**Background**

We are a small firm that builds inspection robots to order, each for one operator of switchgear rooms. The operators want a six-axis arm on a wheeled cabinet that drives to a panel, presses its buttons and turns its knobs and handles, so that nobody stands in front of live gear. The rooms are dusty, ceilings drip, and people walk the aisles. The arm therefore needs a protective cover. Our two fitters repair robots on site.

**Goals**

- Press with 50 N; grip parts 5 to 25 mm thick and turn them with 2.5 N m.
- Work from 0.8 to 2.0 m above the floor. The pressing tip reaches 1.4 m from the shoulder axis.
- Carry 9 kg at the tool flange, tool included.
- Find the device itself: the robot parks only to within about 20 mm.
- Turn every arm joint at least 150° each way with the cover on. One person takes the cover off without tools.
- Run 5 hours on a charge and travel at 0.8 m/s.

**Constraints**

- 60 robots a year.
- Tool flange to ISO 9409-1-50-4-M6, because customers bring their own tools.
- 48 V supply.
- Doorways are 800 mm wide. The cabinet is at most 1.3 m long overall. The robot weighs at most 210 kg.
- It stands on a 5° ramp with the loaded arm stretched out.
- It notices people on all four sides. Every stop device has two channels, and the arm holds its position without power.
- Indoor use, 0 to 40 °C.
- Build cost: 45,000 dollars at most.
- We have welding, assembly and a machine shop with lathes and mills. Within a day's drive are foundries for sand, investment and die casting, sheet-metal and tube shops, moulders, printers of plastic and metal, a forge, a circuit-board house and a tarpaulin maker.

The designer's answer:

**What the arm has to hold**

The worst static case is the arm stretched out level. I put the arm at 35 kg and its tool head at 3.5 kg. With 9 kg on top of that head, I estimate 286 N m at the shoulder and 141 N m at the elbow. The brief counts the tool in the 9 kg, so 3.5 kg comes off at 1.32 m: 286 − 3.5 × 9.81 × 1.32 = 241 N m. The elbow falls in the same way to about 116 N m.

The cheapest arm to design has six equal joints, but it fails here. A shoulder-sized joint weighs about 6 kg more than a wrist joint. At 1.15 m, one of them adds about 68 N m and takes the shoulder past 300 N m. I use three sizes:

| Joints | Barrel | Gear | Rated / peak |
|---|---|---|---|
| Base, shoulder | 156 mm | 32, 120:1 | 281 / 440 N m |
| Elbow | 124 mm | 25, 100:1 | 140 / 200 N m |
| Three wrist joints | 96 mm | 17, 100:1 | 35 / 55 N m |

The large motor gives 3.2 N m × 121 × 0.78 = 302 N m, so the gear's limit sets the rating. The brake holds 4 × 121 = 484 N m without power.

**One joint, built six times**

A compact in-line wrist needs nested shafts and belts, which no other joint would share. I offset the wrist axes by 122 mm instead, so that all six joints follow one build. Each is a cartridge of crossed roller bearing, strain-wave gear, frameless motor, brake, two encoder rings and drive board. It is tested on the bench and slid into a T-shaped housing, or at the base into the foot. The fitters can then change a whole joint, which suits a firm with two of them.

The cost aim decides the castings. Each robot has eight: five housings, the foot and two bends. Milled from solid, they would be mostly chips. Die-casting dies for seven shapes would never pay back at 60 sets a year. Sand-cast A356 needs only patterns and cores. It asks for walls of 5 mm or more and 2.5 mm of stock on machined faces. The heavy rings at rims and ports are hard to feed, so iron chills go beside the worst of them, and I section the first castings there.

Most rings in the cartridges are turned. Output rings and hubs are 7075, because their screws carry the joint's torque by friction on a small circle, which takes a high preload. The other turned rings are 6061. Rotor shafts are hardened 42CrMo4 with ground seats.

The links are drawn 6063 tube, 100 × 3 and 70 × 3 mm, bonded and screwed onto turned ends. At peak torque the upper tube sees 440 N m / 21.5 cm³ = 20 MPa, and about 60 at the edges of its screw holes. 6063-T6 yields at 170 or more, so stiffness sets its diameter. A cast link would need a long core and another pattern for each change of reach.

Shoulder to elbow is 580 mm and elbow to wrist 568 mm. The flange adds 173 mm and the extended tip 239 mm: 1.56 m in all.

**Pressing and turning with one head**

A tool changer would add mass at the worst place, so one head carries both tools and a stereo camera. A bought push rod gives 60 N over 50 mm. It parks 23 mm behind the finger ends and pushes 27 mm ahead of them, so neither tool is in the other's way. The gripper opens from 4 to 28 mm. Its 200 N across fingers 16 mm wide turns a flat handle with 200 × 0.016 = 3.2 N m. The head's frame is two 5 mm plates on four posts; a printed nylon shell covers it and carries the push rod.

**A cover that lets the joints turn**

Separate sleeves on each link would leave the joints open to dust, and one plain bag would wind up. I choose one closed sleeve of coated polyester in six sections, with a gathered cuff at each of the five joints that it crosses. For half a turn, the elbow's cuff needs π × 124 / 2 = 195 mm of spare cloth, and it is 215 mm long when drawn out. Hook-and-loop closures run from hem to hem. The price is range: the controller keeps the covered joints within half a turn each way, though most could do a full one.

**Keeping it on its wheels**

The arm stands at the front end, so that it reaches past the cabinet. The front axle lies 15 mm behind the base axis. With 125 kg of cabinet centred 360 mm behind that axle, 125 × 9.81 × 0.36 = 441 N m holds against roughly 250 N m from the arm. The battery lies low between the wheels.

Two driven wheels with castors would turn more easily. But a castor with 40 mm of trail can swing inward. Then 392 N m stands against about 267, and the margin falls from 1.8 to 1.5. I take four fixed driven wheels and steer by skidding. Turning on the spot is then hard work. At a friction of 0.7 each wheel needs about 41 N m, over its rated 28 but under its peak of 70. How long the motors stand that has to be worked out before release.

The frame is welded 30 mm square tube. Deck, floor plate and chassis are 5 mm aluminium, and the body is 1.5 mm steel, all laser-cut. A 12 mm steel seat under the deck takes the arm's four M10 bolts, so the deck is only clamped.

**Power, wires and stops**

The battery holds 48 V × 60 Ah = 2.9 kWh, or 576 W on average over 5 hours. Two power wires, a CAN pair and an Ethernet pair run through every hollow shaft. The tightest liner is 9 mm, and plugs in the couplings, not in the model yet, let a joint be parted from its neighbour.

Safety scanners look out of both ends and both flanks. Foam bumpers lead the tyres by 65 mm. Scanners, bumpers and stop button have two channels each. The safety unit brakes under power, then opens two contactors in series after 0.5 s.

**Building and mending it**

The frame is welded first and then drilled through one template. Panels, floor plate with electrics, chassis, wheels, battery and deck follow. The arm goes on from the foot outward, and the sleeve is wrapped round it last. A dowel and notch clock every coupling. The base joint's board comes out through a 120 mm hole in deck and seat. The electrics come out through a side door with a 600 × 230 mm opening.

**Check against the brief**

- Pressing and gripping: met by the ratings, with 60 N and 4 to 28 mm.
- Turning: met on flat handles at least 16 mm wide, with 3.2 N m. To be tested on smooth round knobs, which only friction holds. Bare steel, at 25 mm across and a friction of 0.3, would give 2 × 200 × 0.3 × 0.0125 = 1.5 N m. So a rubber strip, 8 mm wide and 2 mm thick, is glued flush along the middle of each finger's face, where a round knob bears; the 28 mm opening and the steel edges for flat handles stay. At a friction of 0.6, to be tested on dusty knobs and on flat handles, the strips give 2 × 200 × 0.6 × 0.0125 = 3.0 N m. Missed on round knobs under 21 mm; does the buyer have any that stiff? They would need a stronger gripper, which is still to be chosen and which the model doesn't have.
- Reach: met, 1.56 m. At 2.0 m height, the wrist pitch axis can stand √(1.148² − 0.858²) = 0.76 m forward. With 0.41 m of tool, the tip works up to 0.96 m ahead of the bumper. At 0.8 m it reaches further.
- Payload: met with 9 kg at the flange: 241 N m of 281, 116 of 140, and at the wrist 9 × 9.81 × √(0.122² + 0.173²) = 19 of 35, which leaves 16 for the last two joints' own weight. With 5.5 kg held at the finger ends, wrist pitch needs about 36 N m, so that is for short moves only.
- Finding the device: to be tested with the camera.
- Joint range: met at five joints, with 165° at the elbow and 180° or more at the others. Met at the shoulder with the base turned: its cuff would allow 180°, but the deck's edge stops the covered upper arm about 140° from upright when it points straight ahead. To go further, the controller first turns the base by 45°, or by 135° for the other way, with the upper arm toward the front: at 150° the arm's middle then passes the edge by (320 × 0.577 + 197) × 0.707 − 125 = 145 mm, and the covered arm needs about 112 mm of that. The cuffs' wear is to be tested, and so is the forearm's sleeve where the tool head brushes past it. The cover's sections and cuffs all open by hand, so one person takes it off without tools.
- Running time: not shown. The average draw has to be added up and stay under 576 W; then to be tested.
- Travel: 360°/s on a 160 mm radius gives 1.0 m/s; met.
- Size: met, 715 mm wide over the flank scanners' brackets and 1,170 mm long over the bumpers.
- Mass: my budget is 165 kg, but the pieces add up to about 187 kg. Both are under 210; the first robot goes on the scales.
- Ramp: I estimate about 10° before it tips, to be tested. The controller lowers speed and acceleration as load and reach grow.
- People: to be tested. The two scanners on the flanks stand at least 5 mm past the tyres' faces. From 25 mm further in, they would miss a strip of up to 35 mm along the tyres.
- Stops and holding: two channels throughout, and brakes that close without power; met, with 484 N m at the shoulder, 2.5 × 101 = 252 at the elbow and 0.6 × 101 = 61 at the wrist.
- Flange and 48 V supply: met, with a 63 mm spigot, four M6 on a 50 mm circle and a 48 V battery.
- Temperature, dust and drips: to be tested, at 40 °C under the cover, once the motors' heat there is worked out. The cabinet's door and hatch need seals, which the model lacks.
- Cost: not costed, so the 45,000 dollars aren't shown; every piece has to be priced before release. The shared cartridge, sand castings, sawn tubes, laser-cut sheet and printed covers serve it.

design.py (build123d, millimetres) builds the pieces and their assembly, and ends with product, the parts list, where each made piece names the folder of its shop programs. Its other words: bodies: what moves as one, the first standing still; joins: how the copies of a body hold; joints: a tree, each at 0 in the pose drawn; stops: copies that meet at the end of a range; couples: gears, screws, belts and cables; rolls: how it runs on the floor; cables: drawn only; order: each copy with the way it comes from, and how far; show: about six seconds of the product at work; along: threaded on before the wire is fixed; slings: cloth or cord fast to two bodies; yearly: how many are made in a year; spec: the ratings, loads, sizes and flows of such a product; drives: what moves each axis; tools: tool points with their payload; unit: two parts of one bought reducer or screw. Part 1 of 5:

FILE: design.py
"""Six-axis collaborative arm in a cloth suit, with a switch-operating tool head, on a four-wheeled cabinet."""

import functools
import math
from dataclasses import dataclass, replace
from itertools import accumulate

from build123d import *


# ---------------------------------------------------------------- arm: lengths and pose
DECK = 700                  # top of the deck above the floor
SHOULDER = 320              # deck to J2
UPPER_ARM = 580             # J2 to J3
FOREARM = 568               # J3 to J4
TURN, LEAN, RAISE, PITCH = -5, 150.5, 3, 15    # J1; upper arm, forearm and J5 axis above the level


@dataclass(frozen=True)
class Joint:
    """One size of joint. Its z runs from the coupling face, through gear and motor, to the cap."""
    barrel: float           # across the housing
    length: float           # coupling face to the top of the cap
    cap: float              # height of the cap
    port_z: float           # coupling face to the axis of the side port
    port: float             # across the port
    spigot: float           # across the spigot that enters a port
    deep: float             # length of that spigot
    radial: tuple           # coupling screws: count, thread, length
    case: tuple             # screws into the housing: count, thread, length, circle
    cartridge: float        # across the cartridge
    roller: tuple           # crossed roller bearing: bore, outside, width
    clamp: float            # thickness of the clamp ring
    flange: float           # thickness of the bearing housing's flange
    output: tuple           # screws of the output ring: count, thread, length, circle
    spline: tuple           # rigid ring of the gear: outside, pitch diameter, flange width
    gear: tuple             # its screws: count, thread, length, circle
    hub: float              # thickness of the hub's flange
    cup: float              # rigid ring's face to the flexspline's flange
    motor: tuple            # screws through the flexspline's flange: count, thread, length, circle
    stator: tuple           # outside, bore, length
    body: float             # across the motor housing
    ball: tuple             # rotor bearings: bore, outside, width
    tube: tuple             # cable tube: outside, bore
    steady: tuple           # its bearing: bore, outside, width
    brake: tuple            # outside, screw circle
    seat: tuple             # screws of the brake seat: count, thread, length, circle
    posts: float            # circle of the drive board's screws
    board: float            # across the drive board
    lift: float             # encoder reader to drive board
    ratio: int
    lip: float              # across the rotor's shaft seal
    wire: float             # across a phase wire

    reach = property(lambda j: j.barrel / 2 + j.deep + 1)       # joint axis to the face of the port
    gap = property(lambda j: j.case[1] + 1)                     # room for screw heads before the clamp ring
    race = property(lambda j: j.gap + j.clamp)                  # front of the crossed roller bearing
    front = property(lambda j: j.race + j.flange)               # front of the housing
    back = property(lambda j: j.length - j.cap)                 # back of the housing
    ring = property(lambda j: j.race + j.roller[2] + 1 + j.hub)  # face of the rigid ring
    flex = property(lambda j: j.ring + j.cup)                   # front of the flexspline's flange
    mount = property(lambda j: j.flex + FLEX_FLANGE)            # front of the motor housing's flange
    coil = property(lambda j: j.mount + 3)                      # front of the stator
    tail = property(lambda j: j.coil + j.stator[2] + 3)         # back of the motor housing
    rest = property(lambda j: j.tail + j.ball[2] + 2)           # back of the brake seat
    carrier = property(lambda j: j.rest + BRAKE + 1)            # front of the encoder carrier
    track = property(lambda j: j.carrier + 10)                  # front of both encoder rings
    reader = property(lambda j: j.rest + STANDOFF)                # front of the encoder reader
    drive = property(lambda j: j.reader + BOARD + j.lift)       # front of the drive board
    nose = property(lambda j: j.roller[0] + 0.4 * (j.roller[1] - j.roller[0]))   # track of the output seal
    seal = property(lambda j: j.roller[0] + 0.8 * (j.roller[1] - j.roller[0]))   # its seat
    pilot = property(lambda j: j.tube[0] + 10)                  # hub's boss in the output ring
    cavity = property(lambda j: j.spline[0] + 3)                # bore round the gear
    lug = property(lambda j: round(0.38 * j.motor[2]))          # thickness of the motor housing's flange
    ledge = property(lambda j: min(j.cavity, j.roller[1] - 6))  # bore of the shoulder behind the crossed roller bearing
    lap = property(lambda j: j.mount - 5.5)                     # floor of the front rotor bearing's pocket
    fore = property(lambda j: j.lap + WAVE)                     # front of the front rotor bearing, which floats
    aft = property(lambda j: j.tail - 2 + RETAINER)             # front of the rear rotor bearing, which is fixed
    land = property(lambda j: j.rest - CARRIER_PILOT * j.cooled)    # back of the brake seat's rim
    hollow = property(lambda j: j.port - 2 * j.radial[2] - 2)   # bore of a spigot
    rim = property(lambda j: j.barrel - 18)                     # bore that the cap sits in
    rise = property(lambda j: j.body / 2 + 4.5)                 # radius at which the motor's wires rise
    cooled = property(lambda j: j.lift > SPACER)                # its board lies on a carrier that takes its heat


FLEX_FLANGE, BRAKE, STANDOFF, BOARD, SPACER = 3, 15, 30, 1.6, 4     # lengths along a joint
WAVE, RETAINER, RETAINER_NIP = 1, 2.5, 0.1      # wave washer as fitted; the rear bearing's retainer, and the gap that its screws leave open
SHAFT_RING, RING_GROOVE = (2, 1.2), (0.5, 1.3)  # retaining ring behind that bearing: wall and thickness; depth and width of its groove
DISC_FLOAT = 0.6                                # the brake disc slides so far each way on its flat
CARRIER_PILOT = 1.5                             # height of the brake seat's boss that centres the board carrier
CARRIER, CARRIER_FLOOR, CARRIER_WINDOW, GAP_PAD = (77, 90), 4, (38, 20), 2      # board carrier of J1 to J3: bore and outside; width and height of its windows
READER, READER_SCREWS = 74, (3, 3, 5, 67)                           # the encoder reader under its floor
LARGE = Joint(barrel=156, length=195, cap=20, port_z=100, port=140, spigot=124, deep=18, radial=(8, 6, 16), case=(8, 5, 25, 145), cartridge=134,
              roller=(80, 120, 16), clamp=6, flange=8, output=(12, 6, 25, 62), spline=(110, 81, 17), gear=(12, 5, 25, 100), hub=9, cup=34,
              motor=(12, 5, 20, 123), stator=(94, 58, 36), body=110, ball=(40, 52, 7), tube=(25, 21), steady=(25, 32, 4), brake=(76, 67),
              seat=(3, 4, 16, 102), posts=83, board=100, lift=CARRIER_FLOOR + GAP_PAD, ratio=120, lip=47, wire=2.4)
MIDDLE = Joint(barrel=124, length=176, cap=17, port_z=100, port=110, spigot=96, deep=16, radial=(8, 5, 14), case=(8, 4, 20, 115), cartridge=106,
               roller=(60, 90, 13), clamp=6, flange=6, output=(10, 5, 20, 45), spline=(85, 63, 13), gear=(12, 4, 20, 76), hub=8, cup=27,
               motor=(12, 4, 16, 98), stator=(76, 46, 30), body=90, ball=(30, 42, 7), tube=(20, 17), steady=(20, 27, 4), brake=(72, 63),
               seat=(3, 3, 14, 83), posts=83, board=100, lift=CARRIER_FLOOR + GAP_PAD, ratio=100, lip=37, wire=2)
SMALL = Joint(barrel=96, length=150, cap=16, port_z=60, port=82, spigot=70, deep=13, radial=(6, 4, 12), case=(6, 4, 16, 88), cartridge=78,
              roller=(45, 70, 10), clamp=5, flange=4, output=(6, 4, 16, 32), spline=(60, 43, 10), gear=(8, 3, 16, 54), hub=7, cup=19,
              motor=(8, 3, 14, 70), stator=(50, 33, 24), body=63, ball=(20, 32, 7), tube=(12, 10), steady=(12, 18, 4), brake=(49, 42),
              seat=(3, 3, 16, 56.5), posts=56.5, board=76, lift=SPACER, ratio=100, lip=28, wire=1.4)
HAND = replace(SMALL, port_z=88)            # J6 carries its port near the cap
BAND = 1.5                  # rubber band over the coupling screws
WALL, STOCK = 5, 2.5        # of the castings, and what is left on their faces for machining
SLIP, SNUG = 0.04, 0.02     # play of a pilot or a bonded seat; of a bearing's outer ring or a wheel on its flat
WIDE = 0.1                  # play of a pilot over 100 mm, whose seat is milled and not bored
TIGHT = 0.01                # a ball bearing's ground seat is so much over size (k5); the crossed roller bearing has so much play in each seat
NIP = 0.2                   # the crossed roller bearing stands so far out of its seats, so that the screws clamp its races
LEDGE = 4                   # thickness of the shoulder behind it, where the gear needs a wider bore
LIP_SEAT = 4.3              # depth of the seat of a shaft seal that is 4 wide
FLAT = 0.7                  # depth of the flats on a rotor shaft
TRACK = 0.1                 # the track of a shaft seal is so much under the bearing's bore, which passes over it
DOWEL = (4, 10)             # between output ring and hub
CASE_DOWEL = (4, 16)        # clocks clamp ring and cartridge in the housing
PORT_DOWEL, PORT_DOWEL_OUT, NOTCH = (3, 8), 3, (3.05, 5)    # clocks each coupling: it stands so far out of the port, into a notch so wide and deep
THERMISTOR, BRAKE_LEAD = -15, -22       # angles from the port at which these leads rise
# Terminals on the two drive boards, by the board's diameter: screw posts for ring lugs on the large one, low terminals with side entry on the small one
#   tube, port: plus, minus and CAN toward each; fused: plus for the thinner wires further out; ways: where the wires for tube and port leave to
#   high: those wires over the board; phases: angles at which the phase wires rise; flat: lets all wires pass to the port
PLUGS = {100: dict(tube=((7, 38), (-8, 38), (24, 25)), port=((7, 38), (-8, 38), (33, 25)), fused=(-23, 32), ways=((0, -1), (0, -1)), high=6, flat=43.5,
                   motor=(37.7, -3), pitch=13.5, phases=(10, 17, 24), brake=(33.5, -28), thermistor=(25, -27), encoder=(-25, -18)),
         76: dict(tube=((3.5, 20), (0, 20), (-11, 30)), port=((-7, -20), (-7, -23.5), (3, 32.5)), fused=(-3.5, 20), ways=((0, -1), (1, 0)), high=4, flat=29,
                  motor=(24, 13), pitch=3.5, phases=(11, 21, 31), brake=(4.5, -32), thermistor=(-4, -32), encoder=(-23, -14))}
PLUG_HIGH, LUG_HIGH = 7.3, 12           # a mated JST GH plug; an angled ring lug on its post
UPPER_TUBE, FORE_TUBE, TUBE_WALL = 100, 70, 3
PLUG, COLLAR = 30, 4        # a tube end: length in the tube, and of its collar
BOND = 0.25                 # epoxy line round it, which takes up the 0.4 that the bore of drawn tube (EN 754-7) may be off
TAPER = 22                  # length of the cone from a link's root to its tube


@dataclass(frozen=True)
class Bend:
    """A cast corner between two ports. Its z = 0 is the first port's face, and the second looks along x."""
    first: Joint
    second: Joint
    drop: float             # first face to the second port's axis
    reach: float            # first axis to the second port's face
    cup: float              # across its round body
    neck: float             # across the second port where it leaves that body

    port = property(lambda b: frame((b.reach, 0, -b.drop), (1, 0, 0), (0, 0, 1)))


SHOULDER_BEND = Bend(LARGE, LARGE, LARGE.port_z, LARGE.reach, 152, LARGE.port)
# The forearm's root has the elbow's coupling: at peak torque the worst of its eight M5 gets 540 N, and holds 900 by friction.
FORE_BEND = Bend(MIDDLE, MIDDLE, SMALL.port_z, 104, MIDDLE.port, SMALL.port)        # its neck leaves the first port's screws free
BEND_FLARE = 18             # length of the cone from such a neck to its port
PLATE = (226, 15)           # base plate: across, thick
FOOT = dict(flange=220, thick=16, body=168, waist=133, neck=145, bolts=194, socket=52, boss=87, collar=176)
FOOT_HEIGHT = SHOULDER - SHOULDER_BEND.drop - LARGE.front - PLATE[1]
HAND_HOLE = 120             # through deck and seat: J1's board is changed from inside the cabinet

# ---------------------------------------------------------------- tool flange and tool head
NECK, LIGHT, LIGHT_HIGH, FACE = 90, -48, 6, -85     # across; top and height of the light ring, and the tool face, from J6's coupling
CORE, CORE_BORE, CORE_END, CORE_SCREWS = 58, 30, -65, (4, 5, 30, 44)    # the collar's core that carries the flange
ISO_SPIGOT, ISO_RECESS, ISO_DEEP, ISO_CIRCLE = 63, 31.5, 6.2, 50    # ISO 9409-1-50-4-M6
LIGHT_BOARD = (62, 82, 72)  # bore, outside, screw circle
LIGHT_PAD = (64, 80, 14, 50)    # gap pad under its converter: bore, outside, first angle, arc
LIGHT_PLUGS = dict(supply=-14, bus=-48, tool=-72, button=-132)      # angles of its plugs
WAYS, WAY, WAY_Z = (-22.5, -112.5), (12, 15), LIGHT - 7              # slots in the core's end, which comes down over the plugged leads: width and depth
SOCKET_AT, BUTTON_AT = (-35, -80), (-70, -140)      # height and angle of the tool socket and of the hand-guiding button
FITTING = (8, 8.1)          # their shanks, and the holes that these are pushed into
SOCKET_FLAT, SOCKET_FLANGE = (0.5, 8), 11       # flat under the socket's nut: depth, and reach above the hole; across its flange inside the collar
BUTTON_WAY = (7, 33.5)      # passes the button's plug (JST SH, 4 x 2.8 x 5): across, and its radius from the axis
HEAD = (146, 160, 165)      # tool shell
HEAD_TOP, HEAD_WALL, HEAD_ROUND = -12, 3, 22
HEAD_RIM = (1.5, 12)        # round its lower edge: proud, high
HEAD_BOTTOM = HEAD_TOP - HEAD[2]
HEAD_PLATE = 5              # top and bottom plates
HEAD_POSTS, POST, POST_PILOT, POST_SCREW = (84, 134), 12, (8, 1.5), (5, 16)     # the four posts: spacing, across, the pilot at each end, its screw
SHELL_SCREWS, SHELL_SLEEVE = (106, 120), (4.3, 6)       # spacing of the shell's own screws; each bears on a steel sleeve
HEAD_PLUG = (45, -40)       # the lead's socket on the shell
NUT_WAY = 28                # in the top plate: takes a 17 mm socket spanner over its nut
BLOCK = (54, 30, 117)       # side block
PUSHER, PUSHER_UP = (44, 24, 105), 6    # push rod's case in it, and the room under the case that the rod's end plate parks in
PRONG, PRONG_PITCH, STROKE = 44, 11, 50
PUSH = [-PRONG, STROKE - PRONG]         # parked, the tip stands 23 behind the finger ends; pushed out, 27 ahead of them
NECK_PILOT = 25             # centres the head's top plate
GRIPPER, GRIPPER_Y, JAW_GAP, JAW_STROKE, PINION = (76, 36, 80), 42, 10, 12, 10
FINGER = (8, 16)            # thickness and width: at 200 N it turns a flat handle with 3.2 N m
STRIP = (8, 2)              # rubber let in flush along its face: width and thickness; at a friction of 0.6 it turns a 25 mm knob with 3.0 N m
CAMERA, CAMERA_Y = (90, 25, 25), -30

# ---------------------------------------------------------------- cabinet
FRONT, REAR, WIDTH = 125, -875, 600     # ends of the deck from J1
MID = (FRONT + REAR) / 2
DECK_THICK, DECK_ROUND = 5, 20
BOTTOM = DECK - 330         # lower edge of the orange body
SHEET, INSET, CORNER, LIP, LAP = 1.5, 2, 18, 36, 40     # body panels: thickness, step from the deck's edge, corner, flange, return
RAIL, RAIL_WALL, RAIL_IN = 30, 3, 10    # square tube of the frame, and its step from the deck's edge
RAIL_X, RAIL_Y = (FRONT - REAR) / 2 - RAIL_IN - RAIL / 2, WIDTH / 2 - RAIL_IN - RAIL / 2
FLOOR_TOP, FLOOR_SPACER = BOTTOM - 2, (15, 6, 8.5)      # the panels' lower flanges float between floor plate and frame, round spacers (across, high, shank)
RAIL_TOP, RAIL_BOTTOM = DECK - DECK_THICK - SHEET - RAIL / 2, FLOOR_TOP + FLOOR_SPACER[1] + RAIL / 2
SIDE_SCREWS, END_SCREWS = (-435, -145, 145, 435), (-150, 150)       # along the rails
RIVET_NUT = (7, 12, 8)      # M5 in the rails: across, length, countersunk head
SEAT = (200, 240, 12)       # the arm's seat between two cross rails
DOOR, DOOR_X, DOOR_LAP = (640, 270), -485, 20       # service door in the far side
HATCH, HATCH_AT, GRIP = (200, 112, 4), (-320, DECK - 240), (118, 36, 26)
SCREEN, SCREEN_Z = (224, 156, 6), DECK - 211
STOP_AT, BUTTONS_AT, PUCK_AT = (9, -220), ((16, 140), (16, 205)), (-432, 0)
RELEASES_AT = ((-800, -220), (-800, -160))      # key switches that free the brakes of the wheels, and of the arm
AERIALS_AT, AERIAL = ((-505, -122), (-505, 122)), 300
GLAND_AT = (-210, 0)        # under the pouch
PEDESTAL, PEDESTAL_X, PEDESTAL_SPLIT = (360, 156, 60), -680, 26
PILLAR, PILLAR_X, PILLAR_COLLAR, PILLAR_BLEND, TRAY_SEAM = (62, 80, 197), 96, 17, 8, 88
SCANNER_FOOT, PUCK = 125, (46, 22)
FLOOR = 5                   # floor plate and chassis sheet
TUB, TUB_LOW, TUB_LIP, TUB_BEND = (870, 400), 90, 44, 8     # chassis
TUB_SCREWS = (-400, -200, 200, 400)
WHEEL, WHEEL_BASE, WHEEL_Y, HUB_Y = (320, 70), 720, 265, 235
SHELF, SHELF_LAP, SKID = (WHEEL_BASE / 2 + WHEEL[0] / 2, 300), 30, 25     # bumper shelf: reach from the middle and width; lap under the tub; its lower edge over the floor
LOW_BUMPER, LOW_BUMPER_Z, LOW_BUMPER_SCREWS = (65, WIDTH, 70), 65, (-120, 0, 120)    # it leads the tyres by its depth
WATCH, WATCH_X, WATCH_SCREWS = (80, 80, 95), TUB[0] / 2 + 42, (36, 64)    # safety scanner, which looks out between the tyres 160 over the floor
FLANK_Y = 305               # a third and a fourth look out of the flanks, past the tyres' faces; from 280 the tyres would hide a strip of 35 mm, half a leg
BRACKET, BRACKET_ROUND, BRACKET_SCREWS = (126, 155, 62), 40, (104, 22, 40)      # what carries them: width, reach, height; its corners; spacings and height of its screws
FLANK_GLAND = (20, 318)     # for their leads: from the middle, and over the floor
GUARD, GUARD_X, GUARD_Y, GUARD_LIP = (185, 96, 3), -332, -286, 42      # orange plate under the body
BATTERY = (290, 370, 200)   # it slides out between the far wheels
BATTERY_WAY, BATTERY_DOOR, CHARGE_AT = (300, 335), (340, 256, FLOOR), (70, 315)     # width and top of its opening; the door; the charging socket
# Bought electrics on the floor plate: length, width, height, x, y
ELECTRICS = {"Arm controller": (300, 200, 120, -330, 90), "Navigation computer": (200, 150, 60, -680, 130), "Wheel driver": (200, 130, 50, -680, -130),
             "Safety unit": (120, 90, 80, -250, -150), "Converter": (150, 90, 40, -680, -5), "Main fuse": (80, 40, 35, -430, -150),
             "Fuse block": (100, 50, 35, -330, -55), "Contactor pair": (130, 70, 75, -60, -150), "Charge relay": (70, 45, 40, -60, 130)}
FLOOR_HOLES = ((-520, -60), (-110, 0))  # cable ways to the chassis
EDGE_X, EDGE_Y = TUB[0] / 2 + 12, (0, 80, -80)      # glands M12 x 1.5 at each end, for the leads of safety edge, low bumper and safety scanner
EDGE_HOLES = [(MID + end * EDGE_X, end * y) for end in (1, -1) for y in EDGE_Y]
FLOOR_WAY, SWITCH_WAY, DECK_WAY = 50, 40, 30                            # across the cable ways; each has a grommet

# ---------------------------------------------------------------- threads: pitch, clearance hole, head of a cap screw
THREADS = {3: (0.5, 3.4, 5.5), 4: (0.7, 4.5, 7), 5: (0.8, 5.5, 8.5), 6: (1, 6.6, 10), 8: (1.25, 9, 13), 10: (1.5, 11, 16)}
SUNK = 0.5                  # a countersunk head lies so far under a round face
FLIP = Rot(180, 0, 0)


def level(angle):
    """A direction in the arm's plane, so many degrees above +x."""
    return Vector(math.cos(math.radians(angle)), 0, math.sin(math.radians(angle)))


def frame(at, z, x):
    return Location(Plane(at, x_dir=x, z_dir=z))


def port(j):
    """The face of a housing's side port, z outward."""
    return frame((j.reach, 0, j.port_z), (1, 0, 0), (0, 0, 1))


UP, NEAR = Vector(0, 0, 1), Vector(0, -1, 0)
ARM = Pos(0, 0, DECK + SHOULDER) * Rot(0, 0, TURN)          # where J1 and J2 cross
ELBOW = level(LEAN) * UPPER_ARM
WRIST = ELBOW + level(RAISE) * FOREARM
SIDE = NEAR * LARGE.reach                                   # the plane in which J2, J3 and J4 are coupled
YAW = WRIST + SIDE + NEAR * SMALL.reach                     # where J4 and J5 cross
ROLL = YAW + level(PITCH) * (SMALL.port_z + HAND.reach)     # where J5 and J6 cross
J1 = frame((0, 0, DECK + SHOULDER - SHOULDER_BEND.drop), -UP, (-1, 0, 0))       # it hangs in the foot, its output upward
J2 = ARM * frame(SIDE, NEAR, level(LEAN))
J3 = ARM * frame(ELBOW + SIDE, NEAR, -level(LEAN))
J4 = ARM * frame(WRIST + SIDE, -NEAR, -level(RAISE))
J5 = ARM * frame(YAW + level(PITCH) * SMALL.port_z, -level(PITCH), -NEAR)
J6 = ARM * frame(ROLL + level(PITCH - 90) * HAND.port_z, level(PITCH + 90), -level(PITCH))

# ---------------------------------------------------------------- suit
# It is one closed, slack sleeve from foot to wrist: at each joint a gathered cuff is sewn to the sections on both sides
# The panels are cut flat, with darts, and sewn. They are drawn as they hang, without darts and seam allowances
CLOTH, CLOTH_STEP = 1.0, 8  # coated polyester; distance of the sections that it is lofted through
SEAM_ALLOWANCE, DART, EASE = 6, 45, 1.08    # of the flat panels; mouth of a dart; the spare girth that falls into folds
TAPE = (16, 1.5)            # closure: width, thickness
# Cuffs: across the two hems that each is sewn on; length on the first, gap between the two, length on the second
CUFFS = {"Waist": (168, 168, 10, 3, 4), "Shoulder": (143, 156, 3, 2, 6), "Elbow": (113, 124, 3, 2, 5), "Wrist": (85, 96, 2, 2, 4)}
CUFF_TURN = 180             # a cuff holds the cloth that its joint takes up in so many degrees each way
PUCKER = (4, 14)            # the gathers along its elastic: width and pitch
WAIST, HEM = 150, 17        # top and bottom of the skirt above the deck
FLARE = 34                  # its hem stands out toward the stop button
# Rows of a sleeve: inner seam x, y; outer seam x, y; height above and below the seams; fullness inside and outside
TURRET_ROWS = [
    (96, -71.5, 96, 71.5, 71.5, 71.5, 2, 2), (90, -71.5, 90, 71.5, 71.5, 71.5, 2, 2), (88, -75, 58, 77, 76, 76, 2.1, 2.1), (86, -77, 0, 81, 78, 78, 2.1, 2.2),
    (85, -79, -55, 61, 81, 81, 2, 2.1), (84, -81, -80, 14, 81, 81, 2, 2.1), (83, -84, -82, -30, 82, 82, 2, 2), (83, -90, -83, -70, 83, 83, 2, 2),
    (83, -110, -84, -110, 83, 83, 2, 2), (83, -150, -83, -150, 83, 83, 2, 2), (84, -167, -84, -167, 84, 84, 2, 2)]
UPPER_ROWS = [
    (78, 98, -78, 98, 78, 78, 2, 2), (78, 112, -78, 112, 78, 78, 2, 2), (86, 119, -85, 170, 83, 84, 2, 2), (92, 121, -90, 240, 83, 86, 2, 2),
    (98, 122, -86, 296, 84, 88, 2.2, 2.3), (104, 122, -20, 303, 85, 90, 2.3, 4.9), (112, 122, 60, 300, 80, 91, 2.3, 3.6), (135, 122, 125, 290, 72, 92, 2.3, 2.4),
    (190, 124, 190, 280, 62, 96, 2.3, 2.3), (260, 126, 260, 274, 64, 101, 2.2, 2.2), (335, 127, 335, 270, 55, 102, 2.2, 2.2), (420, 126, 420, 270, 55, 97, 2.2, 2.2),
    (485, 124, 485, 274, 61, 91, 2.3, 2.4), (505, 122, 545, 281, 67, 82, 2.3, 4), (510, 120, 604, 280, 70, 74, 2.3, 5), (513, 118, 643, 270, 67, 70, 2.2, 2.3),
    (514, 116, 647, 205, 66, 66, 2, 2), (515, 114, 647, 150, 66, 66, 2.2, 2.1), (518, 110, 642, 110, 62, 62, 2, 2), (518, 98, 642, 98, 62, 62, 2, 2)]
FORE_ROWS = [
    (56.5, -96, -56.5, -96, 56.5, 56.5, 2, 2), (56.5, -86, -56.5, -86, 56.5, 56.5, 2, 2), (65, -85, -66, -40, 61, 62, 2.2, 2), (72, -89, -62, 10, 58, 62, 2.2, 2.4),
    (81, -93, 0, 22, 59, 63, 2.2, 3), (104, -95, 82, 22, 61, 66, 2.2, 2.4), (150, -90, 150, 20, 65, 69, 2.1, 2.1), (200, -86, 200, 15, 60, 60, 2.1, 2.1),
    (265, -86, 265, 10, 52, 45, 2.1, 2.1), (340, -86, 340, 8, 48, 45, 2.3, 2.1), (415, -87, 415, 12, 50, 54, 3, 2.1), (483, -88, 478, 22, 52, 60, 3, 2.2),
    (508, -88, 528, 54, 53, 58, 2.5, 4), (512, -87, 582, 57, 52, 55, 2.2, 4.6), (515, -87, 618, 48, 52, 52, 2, 2.4), (517, -87, 620, -25, 52, 52, 2.1, 2),
    (520, -90, 616, -90, 48, 48, 2, 2), (520, -96, 616, -96, 48, 48, 2, 2)]
WRIST_ROWS = [
    (42.5, 61, -42.5, 61, 42.5, 42.5, 2, 2), (42.5, 58, -42.5, 58, 42.5, 42.5, 2, 2), (43.5, 56, -47, 55, 44, 44, 2, 2), (45, 55, -84, 54, 47, 46, 2.5, 2.4),
    (46, 54, -108, 47, 53, 49, 2.3, 2.6), (47, 53, -101, 0, 58, 52, 2.1, 3.8), (48, 52, -88, -45, 60, 52, 2.1, 2.8), (49, 51, -45, -53, 60, 52, 2, 2.1),
    (50, 50, 10, -53, 58, 52, 2.2, 2), (53, 48, 53, -48, 48, 48, 2, 2), (59, 48, 59, -48, 48, 48, 2, 2)]
HAND_ROWS = [
    (-61, -42.5, -61, 42.5, 42.5, 42.5, 2, 2), (-57, -42.5, -57, 42.5, 42.5, 42.5, 2, 2), (-55, -46, -44, 59, 52, 52, 2.4, 2.5), (-54, -48, 0, 65, 57, 57, 2, 3.6),
    (-53, -50, 43, 58, 59, 59, 2, 2.4), (-52, -52, 56, 25, 60, 60, 2, 2), (-52, -55, 58, -12, 59, 59, 2, 2), (-52, -60, 52, -50, 53, 53, 2.1, 2),
    (-48, -76, 48, -76, 48, 48, 2, 2), (-49, -96, 49, -96, 49, 49, 2, 2), (-49, -110, 49, -110, 49, 49, 2, 2)]
# Rings of the skirt, from the front seam round to the end of the pouch: x, half width, height
SKIRT_RINGS = [
    [(84 * math.cos(k * math.pi / 8), 84 * math.sin(k * math.pi / 8), WAIST) for k in range(9)],
    [(84 * math.cos(k * math.pi / 8), 84 * math.sin(k * math.pi / 8), WAIST - 22) for k in range(9)],
    [(95, 0, 104), (67, 67, 104), (0, 95, 104), (-58, 77, 104), (-82, 52, 104), (-96, 36, 104), (-104, 24, 104), (-110, 12, 104), (-112, 0, 104)],
    [(104, 0, 74), (74, 75, 74), (0, 106, 74), (-68, 85, 74), (-102, 57, 76), (-135, 46, 82), (-170, 36, 90), (-196, 19, 95), (-206, 0, 97)],
    [(112, 0, 46), (80, 81, 46), (0, 115, 46), (-78, 89, 46), (-118, 64, 46), (-162, 62, 52), (-215, 56, 60), (-256, 33, 68), (-270, 0, 70)],
    [(116, 0, HEM), (83, 84, HEM), (0, 119, HEM), (-84, 92, HEM), (-128, 69, HEM), (-176, 71, HEM), (-240, 66, HEM), (-285, 40, HEM), (-297, 0, HEM)]]
# Folds: height, width, then (row, angle) marks along the ridge; the last of the forearm, and of the skirt before its gathers, are the seams of sleeve and pouch
SKIRT_FOLDS = [
    (8, 8, (2.2, 93), (3.6, 57), (5, 45)), (8, 8, (2.1, 66), (3.7, 51), (5, 42)), (8, 8, (3.4, 90), (4.5, 60), (5, 48)), (7, 8, (2, 51), (3.1, 36), (3.6, 21)),
    (6, 7, (1.9, 39), (2.5, 27), (2.9, 15)), (7, 8, (5, 36), (4.2, 30), (4.1, 18)), (9, 8, (3.1, 159), (3.8, 123), (4.9, 111)),
    (8, 8, (3.8, 153), (4.2, 129), (4.9, 120)), (9, 8, (2.9, 147), (3.4, 114), (4.7, 102)), (7, 8, (4.6, 165), (3.8, 162), (3.1, 162)),
    (7, 7, (4.9, 156), (4.4, 147), (4.8, 132)), (7, 7, (2.6, 123), (3.3, 96), (4.6, 90)), (7, 8, (2, -12), (3.4, -28), (4.7, -52)),
    (7, 8, (2, -45), (3.4, -60), (4.7, -80)), (8, 8, (3, -155), (3.7, -125), (4.8, -110)), (7, 8, (2, 14), (3.3, 4), (4.6, -12)),
    (4, 5, (2.5, 116), (3.3, 100), (4, 93), (5, 88))] + [(4, 5, (0.3, a), (0.7, a), (1.1, a)) for a in range(0, 360, 18)]
TURRET_FOLDS = [
    (5, 8, (8.6, 96), (8.6, 159), (8.7, 198)), (5, 8, (9.7, 99), (9.3, 159), (9.5, 192)), (5, 9, (2.4, 80), (3.4, 40), (4.4, 10)),
    (5, 9, (6.8, -80), (7.6, -30), (8.6, 20)), (5, 8, (8.2, 215), (8.7, 260), (9.3, 305)), (5, 9, (6.2, 30), (7.2, 65), (8, 110)),
    (4, 8, (8.8, -30), (9.1, 20), (9.2, 70))]
UPPER_FOLDS = [
    (7, 10, (11, 45), (10, 39), (9, 48)), (8, 10, (10.7, 72), (9.9, 69), (9, 96)), (6, 9, (9.9, 21), (8.9, 36), (8, 39)), (7, 11, (8.9, 81), (7.9, 66), (7, 57)),
    (7, 11, (13.3, -36), (10.9, -48), (8.8, -57), (7.2, -45)), (5, 12, (12.1, -30), (10.4, -33), (8.6, -42)), (7, 10, (6.7, -24), (5.7, -21), (4.7, -12)),
    (6, 9, (6.5, -15), (5.5, -3), (4.8, -6)), (7, 9, (6, 33), (5.3, 36), (4.5, 18)), (5, 10, (6.5, 15), (6, 42), (5.1, 60)), (6, 9, (7.2, -45), (6.6, -18), (5.7, 0)),
    (5, 12, (8.8, -3), (7.7, 6), (6.7, 27)), (9, 8, (13.5, 3), (13.3, 36), (12.8, 48)), (8, 8, (13.3, -6), (13.1, 21), (12.8, 36)),
    (8, 8, (12.9, 0), (12.7, 24), (12.3, 15)), (11, 9, (12.2, 0), (11.6, 24), (11.1, 60)), (8, 9, (12.9, 48), (12.1, 42), (11.3, 60)),
    (5, 9, (14.3, -30), (14.5, 9), (14.2, 39)), (7, 11, (7.4, 120), (9, 150), (11, 165)), (7, 11, (7.5, 200), (9.5, 215), (11.6, 245)),
    (6, 10, (7.2, 265), (9.2, 272), (11.8, 280)), (6, 10, (2.5, 70), (3.5, 45), (4.2, 25)), (6, 10, (2.4, -30), (3.4, -55), (4.6, -70)),
    (5, 10, (6.6, 100), (8, 115), (9.6, 120))]
FORE_FOLDS = [
    (6, 8, (6.5, 114), (7.9, 141), (8.9, 174), (10.5, 213)), (6, 8, (7.3, 105), (8.5, 132), (9.6, 174), (11.3, 213)), (7, 9, (8.9, 105), (10, 156), (11, 205)),
    (7, 8, (10.2, 90), (10.9, 130), (11.6, 170)), (6, 8, (10.8, 75), (11.6, 105), (12.6, 130)), (6, 9, (5.6, 195), (7, 198), (8.2, 192)),
    (6, 9, (5.9, 228), (7.3, 219), (8.5, 204)), (4, 8, (6.4, 105), (6.5, 135), (6.6, 156)), (5, 9, (4.2, 100), (5.4, 135), (6.5, 150)),
    (6, 8, (12, 45), (13, 70), (14.5, 95)), (6, 9, (5.5, -30), (7, 5), (8.6, 50)), (6, 9, (7.6, -50), (9, -10), (10.4, 40)), (6, 9, (9.4, -70), (10.6, -25), (11.8, 20)),
    (5, 9, (6, 250), (7.2, 275), (8.4, 300)), (3, 5, (6.5, 10), (6.5, 60), (6.5, 110), (6.5, 160))]
WRIST_FOLDS = [
    (6, 7, (7.9, 93), (8.6, 48), (8.7, 6)), (7, 8, (6.9, 54), (8, 15), (8.8, -21)), (6, 8, (6.6, 30), (7.4, 3), (8.3, -30)), (5, 8, (3.6, 70), (4.6, 30), (5.6, -20)),
    (5, 8, (5.5, -90), (6.6, -65), (7.8, -55))]
HAND_FOLDS = [
    (7, 7, (1.2, 57), (2.7, 54), (3.5, 54)), (8, 7, (1.8, 108), (2.7, 81), (3.6, 75)), (7, 7, (4.3, 156), (5.9, 108), (5.8, 60)), (6, 7, (8, 162), (7.5, 96), (6.8, 51)),
    (6, 7, (3.8, 63), (4.8, 69), (5.5, 81)), (6, 7, (2, -60), (3.5, -70), (5, -100)), (6, 7, (5.2, -10), (6.4, -55), (7.4, -120)), (5, 7, (4.4, 25), (5.6, 10), (7, -5))] + [(4, 4, (8, a), (9, a + 6), (9.8, a + 8)) for a in range(0, 360, 24)]
# Each section opens from hem to hem
CLOSURES = {"skirt": [(0.55, 336), (1, 336), (1.5, 344), (2, 348), (3.5, 348), (4.95, 348)],
            "turret": [(0.7, 208), (4, 208), (7, 208), (8.3, 208), (9, 206), (9.55, 204)],
            "upper": [(0.55, -8), (2, -8), (3.6, -8), (4.4, 0), (5.0, 12), (5.7, 17), (6.2, 6), (6.8, -9), (7.3, -22), (7.9, -24), (9, -12), (10.2, 0), (11, 18), (11.5, 17), (12.2, -7),
                      (12.9, -13), (13.5, -16), (13.8, -3), (13.85, 18), (13.85, 39), (14.4, 62), (16, 72), (18.4, 72)],
            "fore": [(0.45, 150), (2, 150), (4, 155), (5.2, 166), (6.8, 171), (8, 171), (8.8, 178), (9.6, 194), (10.3, 225), (11.4, 275), (13, 305), (15, 315), (16.1, 315)],
            "wrist": [(0.8, 180), (5, 180), (9.1, 180)],
            "hand": [(0.6, 180), (4, 180), (7, 184), (8, 192), (9.95, 204)]}
SUIT = {"skirt": (SKIRT_RINGS, SKIRT_FOLDS), "turret": (TURRET_ROWS, TURRET_FOLDS), "upper": (UPPER_ROWS, UPPER_FOLDS),
        "fore": (FORE_ROWS, FORE_FOLDS), "wrist": (WRIST_ROWS, WRIST_FOLDS), "hand": (HAND_ROWS, HAND_FOLDS)}
# Where the cloth turns, its sections lie closer: each degree counts as so many mm
CROWDING = {"skirt": 0.08, "turret": 0.08, "upper": 0.1, "fore": 0.1, "wrist": 0.08, "hand": 0.08}
SUIT_PLACE = {"skirt": frame((0, 0, DECK), NEAR, (1, 0, 0)),
              "turret": ARM * frame((0, 0, 0), (-1, 0, 0), NEAR),
              "upper": ARM * frame((0, 0, 0), level(LEAN - 90), level(LEAN)),
              "fore": ARM * frame(ELBOW, level(RAISE + 90), level(RAISE)),
              "wrist": ARM * frame(YAW, level(PITCH + 90), level(PITCH)),
              "hand": ARM * frame(ROLL, NEAR, level(PITCH))}


# ================================================================ features
def outline(*corners):
    """Half section of a turned piece, from corners (diameter, z) or (diameter, z, chamfer)."""
    spots, points = [Vector(c[0] / 2, 0, c[1]) for c in corners], []
    for k, (corner, spot) in enumerate(zip(corners, spots)):
        near = (spots[k - 1], spots[(k + 1) % len(spots)])
        points += [spot + (other - spot).normalized() * corner[2] for other in near] if len(corner) > 2 else [spot]
    return Face(Wire.make_polygon(points))


def bolt_circle(screws, z, start=None, flip=False):
    """Places of (count, thread, length, circle); each looks along +z, or along -z if flipped."""
    count, circle = screws[0], screws[-1]
    start = 180 / count if start is None else start
    return [Rot(0, 0, start + k * 360 / count) * Pos(circle / 2, 0, z) * (FLIP if flip else Pos()) for k in range(count)]


def on_round(across, z, angle):
    """A place on a round face, looking outward."""
    return Rot(0, 0, angle) * Pos(across / 2, 0, z) * Rot(0, 90, 0)


def around(count, across, z):
    return [on_round(across, z, (k + 0.5) * 360 / count) for k in range(count)]


def corners_of(x, y, z=0):
    return [Pos(i * x / 2, k * y / 2, z) for i in (-1, 1) for k in (-1, 1)]


def hole(places, *corners):
    """Cuts a hole of this section at each place, down its z."""
    with Locations(*places):
        add(Solid.revolve(outline((0, corners[0][1]), *corners), 360, Axis.Z), mode=Mode.SUBTRACT)


def drilled(places, across, depth):
    hole(places, (across, 0), (across, -depth), (0, -depth))


def blind(places, across, depth):
    hole(places, (across, 0), (across, -depth), (0, -depth - 0.3 * across))


def tapped(places, thread, engaged):
    """A blind tapped hole for a screw that goes in so far."""
    pitch = THREADS[thread][0]
    core, depth = round(thread - pitch + 0.01, 1), engaged + 2 * pitch
    hole(places, (thread, 0), (thread, -depth), (core, -depth), (core, -depth - 2 * pitch), (0, -depth - 2 * pitch - 0.3 * core))


def cleared(places, thread, depth):
    drilled(places, THREADS[thread][1], depth)


def countersunk(places, thread, depth, sunk=0.0):
    top, clear = 2.24 * thread + 2 * sunk, THREADS[thread][1]
    hole(places, (top + 0.6, 0.3), (clear, (clear - top) / 2), (clear, -depth), (0, -depth))


def rounded(x, y, radius, z=0):
    with BuildSketch(Plane.XY.offset(z)) as sketch:
        RectangleRounded(x, y, radius)
    return sketch.sketch


def block(x, y, z, mode=Mode.ADD):
    """A box between pairs of limits."""
    with Locations((min(x), min(y), min(z))):
        Box(abs(x[1] - x[0]), abs(y[1] - y[0]), abs(z[1] - z[0]), align=Align.MIN, mode=mode)


def round_piece(*corners):
    with BuildPart() as piece:
        revolve(outline(*corners), Axis.Z)
    return piece.part


def plain_ring(bore, outside, low, high):
    return round_piece((bore, low), (outside, low), (outside, high), (bore, high))


def pilot_for(seat):
    return seat - (WIDE if seat > 100 else SLIP)


def spigot(j):
    """Corners of the spigot that enters a port, with the groove of its O-ring."""
    across, groove = pilot_for(j.spigot), j.spigot - 2.5
    return (j.hollow, -j.deep, 0.5), (across, -j.deep, 1), (across, -3.5), (groove, -3.5), (groove, -1.5), (across, -1.5), (across, 0)


def spigot_threads(j):
    drilled(around(j.radial[0], j.spigot, -j.deep / 2), j.radial[1], (j.spigot - j.hollow) / 2 + 1)


def port_dowel(j, z=0):
    return Pos(j.spigot / 2 + 3.3, 0, z)


def spigot_notch(j):
    """Takes the port's dowel, so that the radial holes line up, and in one way only."""
    with BuildSketch(port_dowel(j)) as notch:
        with Locations((NOTCH[0], 0)):
            SlotCenterToCenter(2 * NOTCH[0], NOTCH[0])
    extrude(notch.sketch, amount=NOTCH[1], mode=Mode.SUBTRACT)


def port_seat(j, face=Pos(), past=6):
    """Bore, lead-in, dowel hole and countersunk holes of a port; the bore runs so far past the spigot."""
    hole([face], (j.spigot + 2, 0), (j.spigot, -1), (j.spigot, -j.deep - past), (0, -j.deep - past))
    countersunk([face * at for at in around(j.radial[0], j.port, -j.deep / 2)], j.radial[1], (j.port - j.spigot) / 2 + 1, SUNK)
    blind([face * port_dowel(j)], PORT_DOWEL[0] - 0.01, PORT_DOWEL[1] - PORT_DOWEL_OUT + 1)


def case_dowel(j, z=0):
    return Pos(-j.case[3] / 2, 0, z)


def cartridge_seat(j, face):
    """Bore, lead-in, dowel hole and tapped holes of the face that takes a cartridge."""
    hole([face], (j.cartridge + 2, 0), (j.cartridge, -1), (j.cartridge, -j.case[2]), (0, -j.case[2]))
    tapped([face * at for at in bolt_circle(j.case, 0)], j.case[1], j.case[2] - j.clamp - j.flange)
    blind([face * case_dowel(j)], CASE_DOWEL[0] + 0.02, CASE_DOWEL[1] - j.flange - 2)


def port_room(j, stock, length):
    """What the core leaves free in a port; stock is left in its bore."""
    bore, room = j.spigot - 2 * stock, j.port - 2 * WALL
    return Solid.revolve(outline((0, 0), (bore, 0), (bore, -j.deep - 1), (room, -j.deep - 7), (room, -length), (0, -length)), 360, Axis.Z)


def dowel_at(j, z):
    return [Pos(j.output[3] / 2, 0, z)]


def cap_screws(j, z):
    return bolt_circle((3, j.barrel - 9), z)


# ================================================================ pieces of a joint
@functools.cache
def housing_outside(j):
    with BuildPart() as casting:
        revolve(outline((0, j.front), (j.barrel, j.front), (j.barrel, j.back), (0, j.back)), Axis.Z)
        casting.part = casting.part.rotate(Axis.Z, 180)
        with Locations(port(j)):
            Cylinder(j.port / 2, j.reach, align=(Align.CENTER, Align.CENTER, Align.MAX))
        fillet([e for e in casting.edges() if e.geom_type not in (GeomType.LINE, GeomType.CIRCLE)], 2.5)
    return casting.part


def housing_room(j, stock=0.0):
    inside, seat, rim, boss = j.barrel - 2 * WALL, j.cartridge - 2 * stock, j.rim - 2 * stock, j.front + j.case[2] * 0.7
    with BuildPart() as room:
        revolve(outline((0, j.front), (seat, j.front), (seat, boss - 4), (inside, boss + 6), (inside, j.back - 16), (rim, j.back - 7), (rim, j.back), (0, j.back)), Axis.Z)
        room.part = room.part.rotate(Axis.Z, 180)
        add(port(j) * port_room(j, stock, j.reach))
    return room.part


def housing(j):
    """T-shaped casting: the cartridge enters at the front, the cap closes the back, the next link sits in the port."""
    with BuildPart() as casting:
        add(housing_outside(j))
        add(housing_room(j, STOCK), mode=Mode.SUBTRACT)
        cartridge_seat(j, Pos(0, 0, j.front) * FLIP)
        hole([Pos(0, 0, j.back)], (j.rim + 2, 0), (j.rim, -1), (j.rim, -14), (0, -14))
        port_seat(j, port(j))
        tapped(cap_screws(j, j.back), 3, 6)
    return casting.part


def dome(j, wall):
    radius, rim = j.barrel / 2 - wall, j.back + 3
    with BuildSketch(Plane.XZ) as section:
        with Locations((0, rim)):
            Ellipse(radius, j.cap - 3 - wall)
        with Locations((0, rim)):
            Rectangle(radius, j.cap, align=Align.MIN, mode=Mode.INTERSECT)
            Rectangle(radius, 3 - wall, align=(Align.MIN, Align.MAX))
    return section.sketch


def cap(j):
    wall = 2.5
    with BuildPart() as cover:
        revolve(dome(j, 0), Axis.Z)
        with BuildPart(mode=Mode.SUBTRACT):
            revolve(dome(j, wall), Axis.Z)
            with Locations(*cap_screws(j, j.back + j.cap / 2)):
                Cylinder(5.5, j.cap, mode=Mode.SUBTRACT)
        revolve(outline((0, j.back - 2), (j.rim - 0.4, j.back - 2, 0.5), (j.rim - 0.4, j.back), (0, j.back)), Axis.Z)
        drilled([Pos(0, 0, j.back + wall)], j.rim - 4, wall + 2)
        with BuildSketch(*cap_screws(j, j.back + 4)):
            with Locations((4, 0)):
                SlotCenterToCenter(8, 7)
        extrude(amount=j.cap, mode=Mode.SUBTRACT)
        cleared(cap_screws(j, j.back + 4), 3, 4)
    return cover.part


def output_ring(j):
    """Clamps the inner race, and plugs into the next link. Its screws, of class 12.9, carry 780, 355 and 98 N m by friction in the three sizes."""
    with BuildPart() as ring:
        revolve(outline((j.pilot, 0, 0.5), (j.hollow, 0), *spigot(j), (j.spigot + 9, 0, 0.3), (j.spigot + 9, j.gap - 1, 0.3), (j.nose, j.gap - 1),
                        (j.nose, j.race, 0.5), (j.pilot, j.race, 0.5)), Axis.Z)
        cleared(bolt_circle(j.output, j.race), j.output[1], j.race)
        drilled(dowel_at(j, j.race), DOWEL[0] + 0.02, j.race)
        spigot_threads(j)
        spigot_notch(j)
    return ring.part


def output_hub(j):
    """Carries the inner race, the gear's rigid ring and the cable tube."""
    bore, outside, width = j.roller
    shoulder, face, back, recess = round(bore + 0.16 * (outside - bore)), j.race + NIP, j.race + width, j.spline[1] + 5
    rim = [(j.spline[0], back + 1, 0.3)] if j.ledge == j.cavity else [(j.ledge - 1, back + 1, 0.3), (j.ledge - 1, back + LEDGE + 1), (j.spline[0], back + LEDGE + 1, 0.3)]
    with BuildPart() as hub:
        revolve(outline((j.tube[1], j.race - 3, 0.5), (j.pilot - SLIP, j.race - 3, 0.5), (j.pilot - SLIP, face), (bore - TIGHT, face, 0.5), (bore - TIGHT, back), (shoulder, back),
                        (shoulder, back + 1), *rim, (j.spline[0], j.ring, 0.3), (recess, j.ring, 0.3), (recess, j.ring - 3),
                        (j.tube[0] + SLIP, j.ring - 3, 0.5), (j.tube[0] + SLIP, j.race), (j.tube[1], j.race)), Axis.Z)
        tapped(bolt_circle(j.output, face, flip=True), j.output[1], j.output[2] - j.race)
        blind([at * FLIP for at in dowel_at(j, face)], DOWEL[0] - 0.01, DOWEL[1] / 2 + 1.5)
        drilled(bolt_circle(j.gear, j.ring), j.gear[1], j.hub)
    return hub.part


def clamp_ring(j):
    """Clamps the outer race, and holds the output seal. A gauge pin through the output ring's notch into its blind hole sets the zero that the joint stores."""
    with BuildPart() as ring:
        revolve(outline((j.seal - 3, j.gap), (j.barrel, j.gap, 0.5), (j.barrel, j.race, 0.3), (j.seal, j.race, 0.3), (j.seal, j.gap + 1), (j.seal - 3, j.gap + 1)), Axis.Z)
        cleared(bolt_circle(j.case, j.race), j.case[1], j.clamp)
        drilled([case_dowel(j, j.race)], CASE_DOWEL[0] + 0.02, j.clamp)
        blind([port_dowel(j, j.gap) * FLIP], PORT_DOWEL[0] + 0.02, j.clamp - 2)
    return ring.part


def bearing_housing(j):
    """Its shoulder backs the outer race over 3 mm or more: at the elbow, 54 kN from the screws on 650 mm2 give 83 MPa."""
    seat, face, back = j.roller[1] + TIGHT, j.race + NIP, j.race + j.roller[2]
    ledge = [(j.cavity, back + LEDGE), (j.ledge, back + LEDGE, 0.3)] * (j.ledge < j.cavity)
    with BuildPart() as sleeve:
        revolve(outline((seat, face, 0.5), (j.barrel, face, 0.3), (j.barrel, j.front, 0.3), (pilot_for(j.cartridge), j.front), (pilot_for(j.cartridge), j.front + 10),
                        (j.cartridge - 0.6, j.front + 11), (j.cartridge - 0.6, j.flex, 0.3), (j.cavity, j.flex, 0.3), *ledge, (j.ledge, back), (seat, back)), Axis.Z)
        cleared(bolt_circle(j.case, j.front), j.case[1], j.flange)
        drilled([case_dowel(j, j.front)], CASE_DOWEL[0] - 0.01, j.flange)
        tapped(bolt_circle(j.motor, j.flex), j.motor[1], j.motor[2] - j.lug - FLEX_FLANGE)
    return sleeve.part


def wire_holes(j):
    return [on_round(j.body, j.tail - 6, angle) for angle in (*PLUGS[j.board]["phases"], THERMISTOR)]


def motor_housing(j):
    """Holds stator, shaft seal, and the front bearing on its wave washer; its flange clamps the flexspline."""
    bore, outside = j.ball[0], j.ball[1] + SNUG
    front, step, nose, pilot = j.lap - 5.5, j.mount - 2, j.spline[1] - 5, j.cavity - 5 - SLIP
    with BuildPart() as can:
        revolve(outline((bore + 2, front), (nose, front, 0.5), (nose, step), (pilot, step, 0.5), (pilot, j.mount), (j.cartridge - 0.6, j.mount, 0.3),
                        (j.cartridge - 0.6, j.mount + j.lug, 0.3), (j.body, j.mount + j.lug), (j.body, j.tail, 0.3), (j.stator[0] + SLIP, j.tail, 0.5),
                        (j.stator[0] + SLIP, j.coil), (j.stator[0] - 4, j.coil), (j.stator[0] - 4, j.mount + 2), (outside, j.mount + 2, 0.5), (outside, j.lap),
                        (j.lip, j.lap, 0.3), (j.lip, j.lap - LIP_SEAT), (bore + 2, j.lap - LIP_SEAT)), Axis.Z)
        cleared(bolt_circle(j.motor, j.mount + j.lug), j.motor[1], j.lug)
        tapped(bolt_circle(j.seat, j.tail, 0), j.seat[1], j.seat[2] - j.rest + j.tail)
        drilled(wire_holes(j), j.wire + 1.8, (j.body - j.stator[0]) / 2 + 1)
    return can.part


def retainer_screws(j, z):
    return bolt_circle((3, j.ball[1] + 6), z, 90, flip=True)

def bearing_retainer(j):
    """Clamps the rear bearing's outer ring in the brake seat. Its three M3 press with 3 kN; the gear's thrust is 280 N at most."""
    with BuildPart() as ring:
        with BuildSketch():
            Circle(j.ball[1] / 2 + 7.5)
            Circle(j.ball[1] / 2 - 2, mode=Mode.SUBTRACT)
        extrude(amount=RETAINER)
        countersunk(retainer_screws(j, 0), 3, RETAINER)
    return ring.part


def brake_seat(j):
    """Closes the motor; holds the rotor's fixed bearing, and carries brake and boards."""
    outside, floor, recess, front, face = j.ball[1] + SNUG, j.aft + j.ball[2], j.ball[1] + 15.6, j.aft - RETAINER, j.aft + RETAINER_NIP
    boss = [(CARRIER[0] - SLIP, j.land), (CARRIER[0] - SLIP, j.rest, 0.3)] * j.cooled
    with BuildPart() as plate:
        revolve(outline((outside, face, 0.5), (recess, face), (recess, front), (j.stator[0], front, 0.5), (j.stator[0], j.tail), (j.body, j.tail, 0.3), (j.body, j.land, 0.3),
                        *boss, (j.ball[1] - 5, j.rest, 0.3), (j.ball[1] - 5, floor), (outside, floor)), Axis.Z)
        cleared(bolt_circle(j.seat, j.land, 0), j.seat[1], j.land - j.tail)
        drilled(bolt_circle((3, j.brake[1]), j.rest, 30) + bolt_circle((3, j.posts), j.rest) + retainer_screws(j, front), 3, j.rest - front)
    return plate.part


def shaft_flats(j):
    """From and to, of the seats of wave generator and brake disc."""
    return (j.ring, j.ring + j.spline[2] - 1), (j.rest + 1.5, j.carrier + 5)


def rotor_shaft(j):
    """The rear bearing's inner ring stands between a shoulder and a retaining ring."""
    seat, bore = j.ball[0], j.tube[0] + 1.5
    (front, cam), (disc, back) = shaft_flats(j)
    rotor_end, first, second, groove = j.coil + j.stator[2] - 4, j.fore + j.ball[2], j.aft + j.ball[2], seat - 2 * RING_GROOVE[0]
    with BuildPart() as shaft:
        revolve(outline((bore, front), (seat - 2, front, 0.3), (seat - 2, cam), (seat - TRACK, cam, 0.3), (seat - TRACK, j.fore - 0.2), (seat + TIGHT, j.fore),
                        (seat + TIGHT, first), (seat + 3, first, 0.3), (seat + 3, rotor_end),
                        (seat + 6, rotor_end), (seat + 6, rotor_end + 3), (seat + 3, rotor_end + 3), (seat + 3, j.aft), (seat + TIGHT, j.aft),
                        (seat + TIGHT, second), (groove, second), (groove, second + RING_GROOVE[1]), (seat + TIGHT, second + RING_GROOVE[1]), (seat + TIGHT, disc, 0.3),
                        (seat - 2, disc), (seat - 2, back, 0.3), (bore, back)), Axis.Z)
        for ends in shaft_flats(j):
            block((seat / 2 - 1 - FLAT, seat), (-seat, seat), ends, Mode.SUBTRACT)
    return shaft.part


def cable_tube(j):
    """Guards the cables, and brings the output's turning back to its encoder; its bearing slides on and off."""
    end = j.drive + BOARD + 1
    return round_piece((j.tube[1], j.race), (j.tube[0] - SNUG, j.race, 0.3), (j.tube[0] - SNUG, end, 0.3), (j.tube[1], end))


def set_screws(j):
    """Length and place of the M3 set screws: the encoder carrier's on the rotor shaft's flat, the output encoder ring's on the cable tube."""
    return [(length, on_round(across + 2 * length, z, 0)) for length, across, z in ((6, j.ball[0] - 2 - 2 * FLAT, j.carrier + 2.7), (3, j.tube[0] - SNUG, j.track + 5.8))]


def encoder_carrier(j):
    """Sits on the rotor shaft's end, and keeps the brake disc on; carries the motor's ring outside and the tube's bearing inside."""
    seat, pocket = j.ball[0], j.steady[1] + SNUG
    with BuildPart() as carrier:
        revolve(outline((seat - 2 + SLIP, j.carrier, 0.3), (seat + 12, j.carrier, 0.3), (seat + 12, j.track - 2), (seat + 6, j.track - 2), (seat + 6, j.track, 0.3),
                        (pocket, j.track, 0.3), (pocket, j.track - 4), (pocket - 3, j.track - 4), (pocket - 3, j.carrier + 5), (seat - 2 + SLIP, j.carrier + 5)), Axis.Z)
        drilled([on_round(seat + 12, set_screws(j)[0][1].position.Z, 0)], 3, 8)
    return carrier.part


def encoder_way(j, z):
    return [Pos(*PLUGS[j.board]["encoder"], z)]


def make_board_carrier():
    """A cup over the brake of J1 to J3, which leads the drive board's heat to the brake seat. The encoder reader hangs under its floor.
    The seat's boss centres it, 0.5 or more clear of the brake."""
    (bore, outside), under, middle = CARRIER, CARRIER_PILOT + STANDOFF + BOARD, LARGE.tube[0] + 7
    top = under + CARRIER_FLOOR
    with BuildPart() as cup:
        revolve(outline((bore, 0, 0.3), (outside, 0, 0.3), (outside, top, 0.3), (middle, top, 0.3), (middle, under), (bore, under)), Axis.Z)
        with BuildSketch():
            with PolarLocations(bore / 2, 3):
                Rectangle(bore / 2, CARRIER_WINDOW[0])
        extrude(amount=CARRIER_WINDOW[1], mode=Mode.SUBTRACT)
        drilled(bolt_circle((3, LARGE.posts), top), 3.9, top)
        drilled(bolt_circle(READER_SCREWS, top), READER_SCREWS[1], CARRIER_FLOOR)
        drilled(encoder_way(LARGE, top), 8.5, CARRIER_FLOOR)
    return cup.part


def board_sizes(j):
    """Outside, bore, and the flat that lets the cables pass to the port. J1 to J3 share one board."""
    return j.board, (LARGE if j.cooled else j).tube[0] + 3, PLUGS[j.board]["flat"]


def screw_posts(j):
    """Where the ring lugs sit on the board of J1 to J3: plus, minus, the fused outlet and the three phases."""
    plugs = PLUGS[j.board]
    return [*plugs["tube"][:2], plugs["fused"], *[(plugs["motor"][0], plugs["motor"][1] + k * plugs["pitch"]) for k in (-1, 0, 1)]] * j.cooled


def drive_board(j):
    outside, bore, flat = board_sizes(j)
    with BuildPart() as board:
        revolve(outline((bore, 0), (outside, 0), (outside, BOARD), (bore, BOARD)), Axis.Z)
        block((flat, outside), (-outside, outside), (0, BOARD), Mode.SUBTRACT)
        drilled([*bolt_circle((3, j.posts), BOARD), *[Pos(*at, BOARD) for at in screw_posts(j)]], 3.2, BOARD)
    return board.part


# ---------------------------------------------------------------- bought parts of a joint
def bearing_ring(sizes, inner, share=0.32):
    """The rolling elements are drawn as a ridge on the inner ring"""
    bore, outside, width = sizes
    split, play = bore + share * (outside - bore), 0 if inner else 0.1
    crest = split + min(0.5 * width, 0.25 * (outside - bore))
    track = [(split + play, 0), (split + play, 0.25 * width), (crest + play, 0.5 * width), (split + play, 0.75 * width), (split + play, width)]
    return round_piece((bore, width, 0.3), (bore, 0, 0.3), *track) if inner else round_piece((outside, width, 0.3), (outside, 0, 0.3), *track)


def rigid_ring(j):
    outside, pitch, width = j.spline
    with BuildPart() as ring:
        revolve(outline((pitch + 0.6, j.ring - 2.5), (pitch + 5 - SLIP, j.ring - 2.5), (pitch + 5 - SLIP, j.ring), (outside, j.ring), (outside, j.ring + width),
                        (pitch + 0.6, j.ring + width)), Axis.Z)
        cleared(bolt_circle(j.gear, j.ring + width), j.gear[1], width)
    return ring.part


def flexspline(j):
    pitch, inner, pilot = j.spline[1], j.cavity - 5, j.cavity - SLIP
    with BuildPart() as hat:
        revolve(outline((pitch - 1.6, j.ring - 1), (pitch, j.ring - 1), (pitch, j.flex - 0.4), (inner, j.flex - 0.4), (inner, j.flex - 2), (pilot, j.flex - 2), (pilot, j.flex),
                        (j.cartridge - 0.6, j.flex), (j.cartridge - 0.6, j.mount), (inner, j.mount), (inner, j.flex + 0.4), (pitch - 1.6, j.flex + 0.4)), Axis.Z)
        cleared(bolt_circle(j.motor, j.mount), j.motor[1], FLEX_FLANGE)
    return hat.part
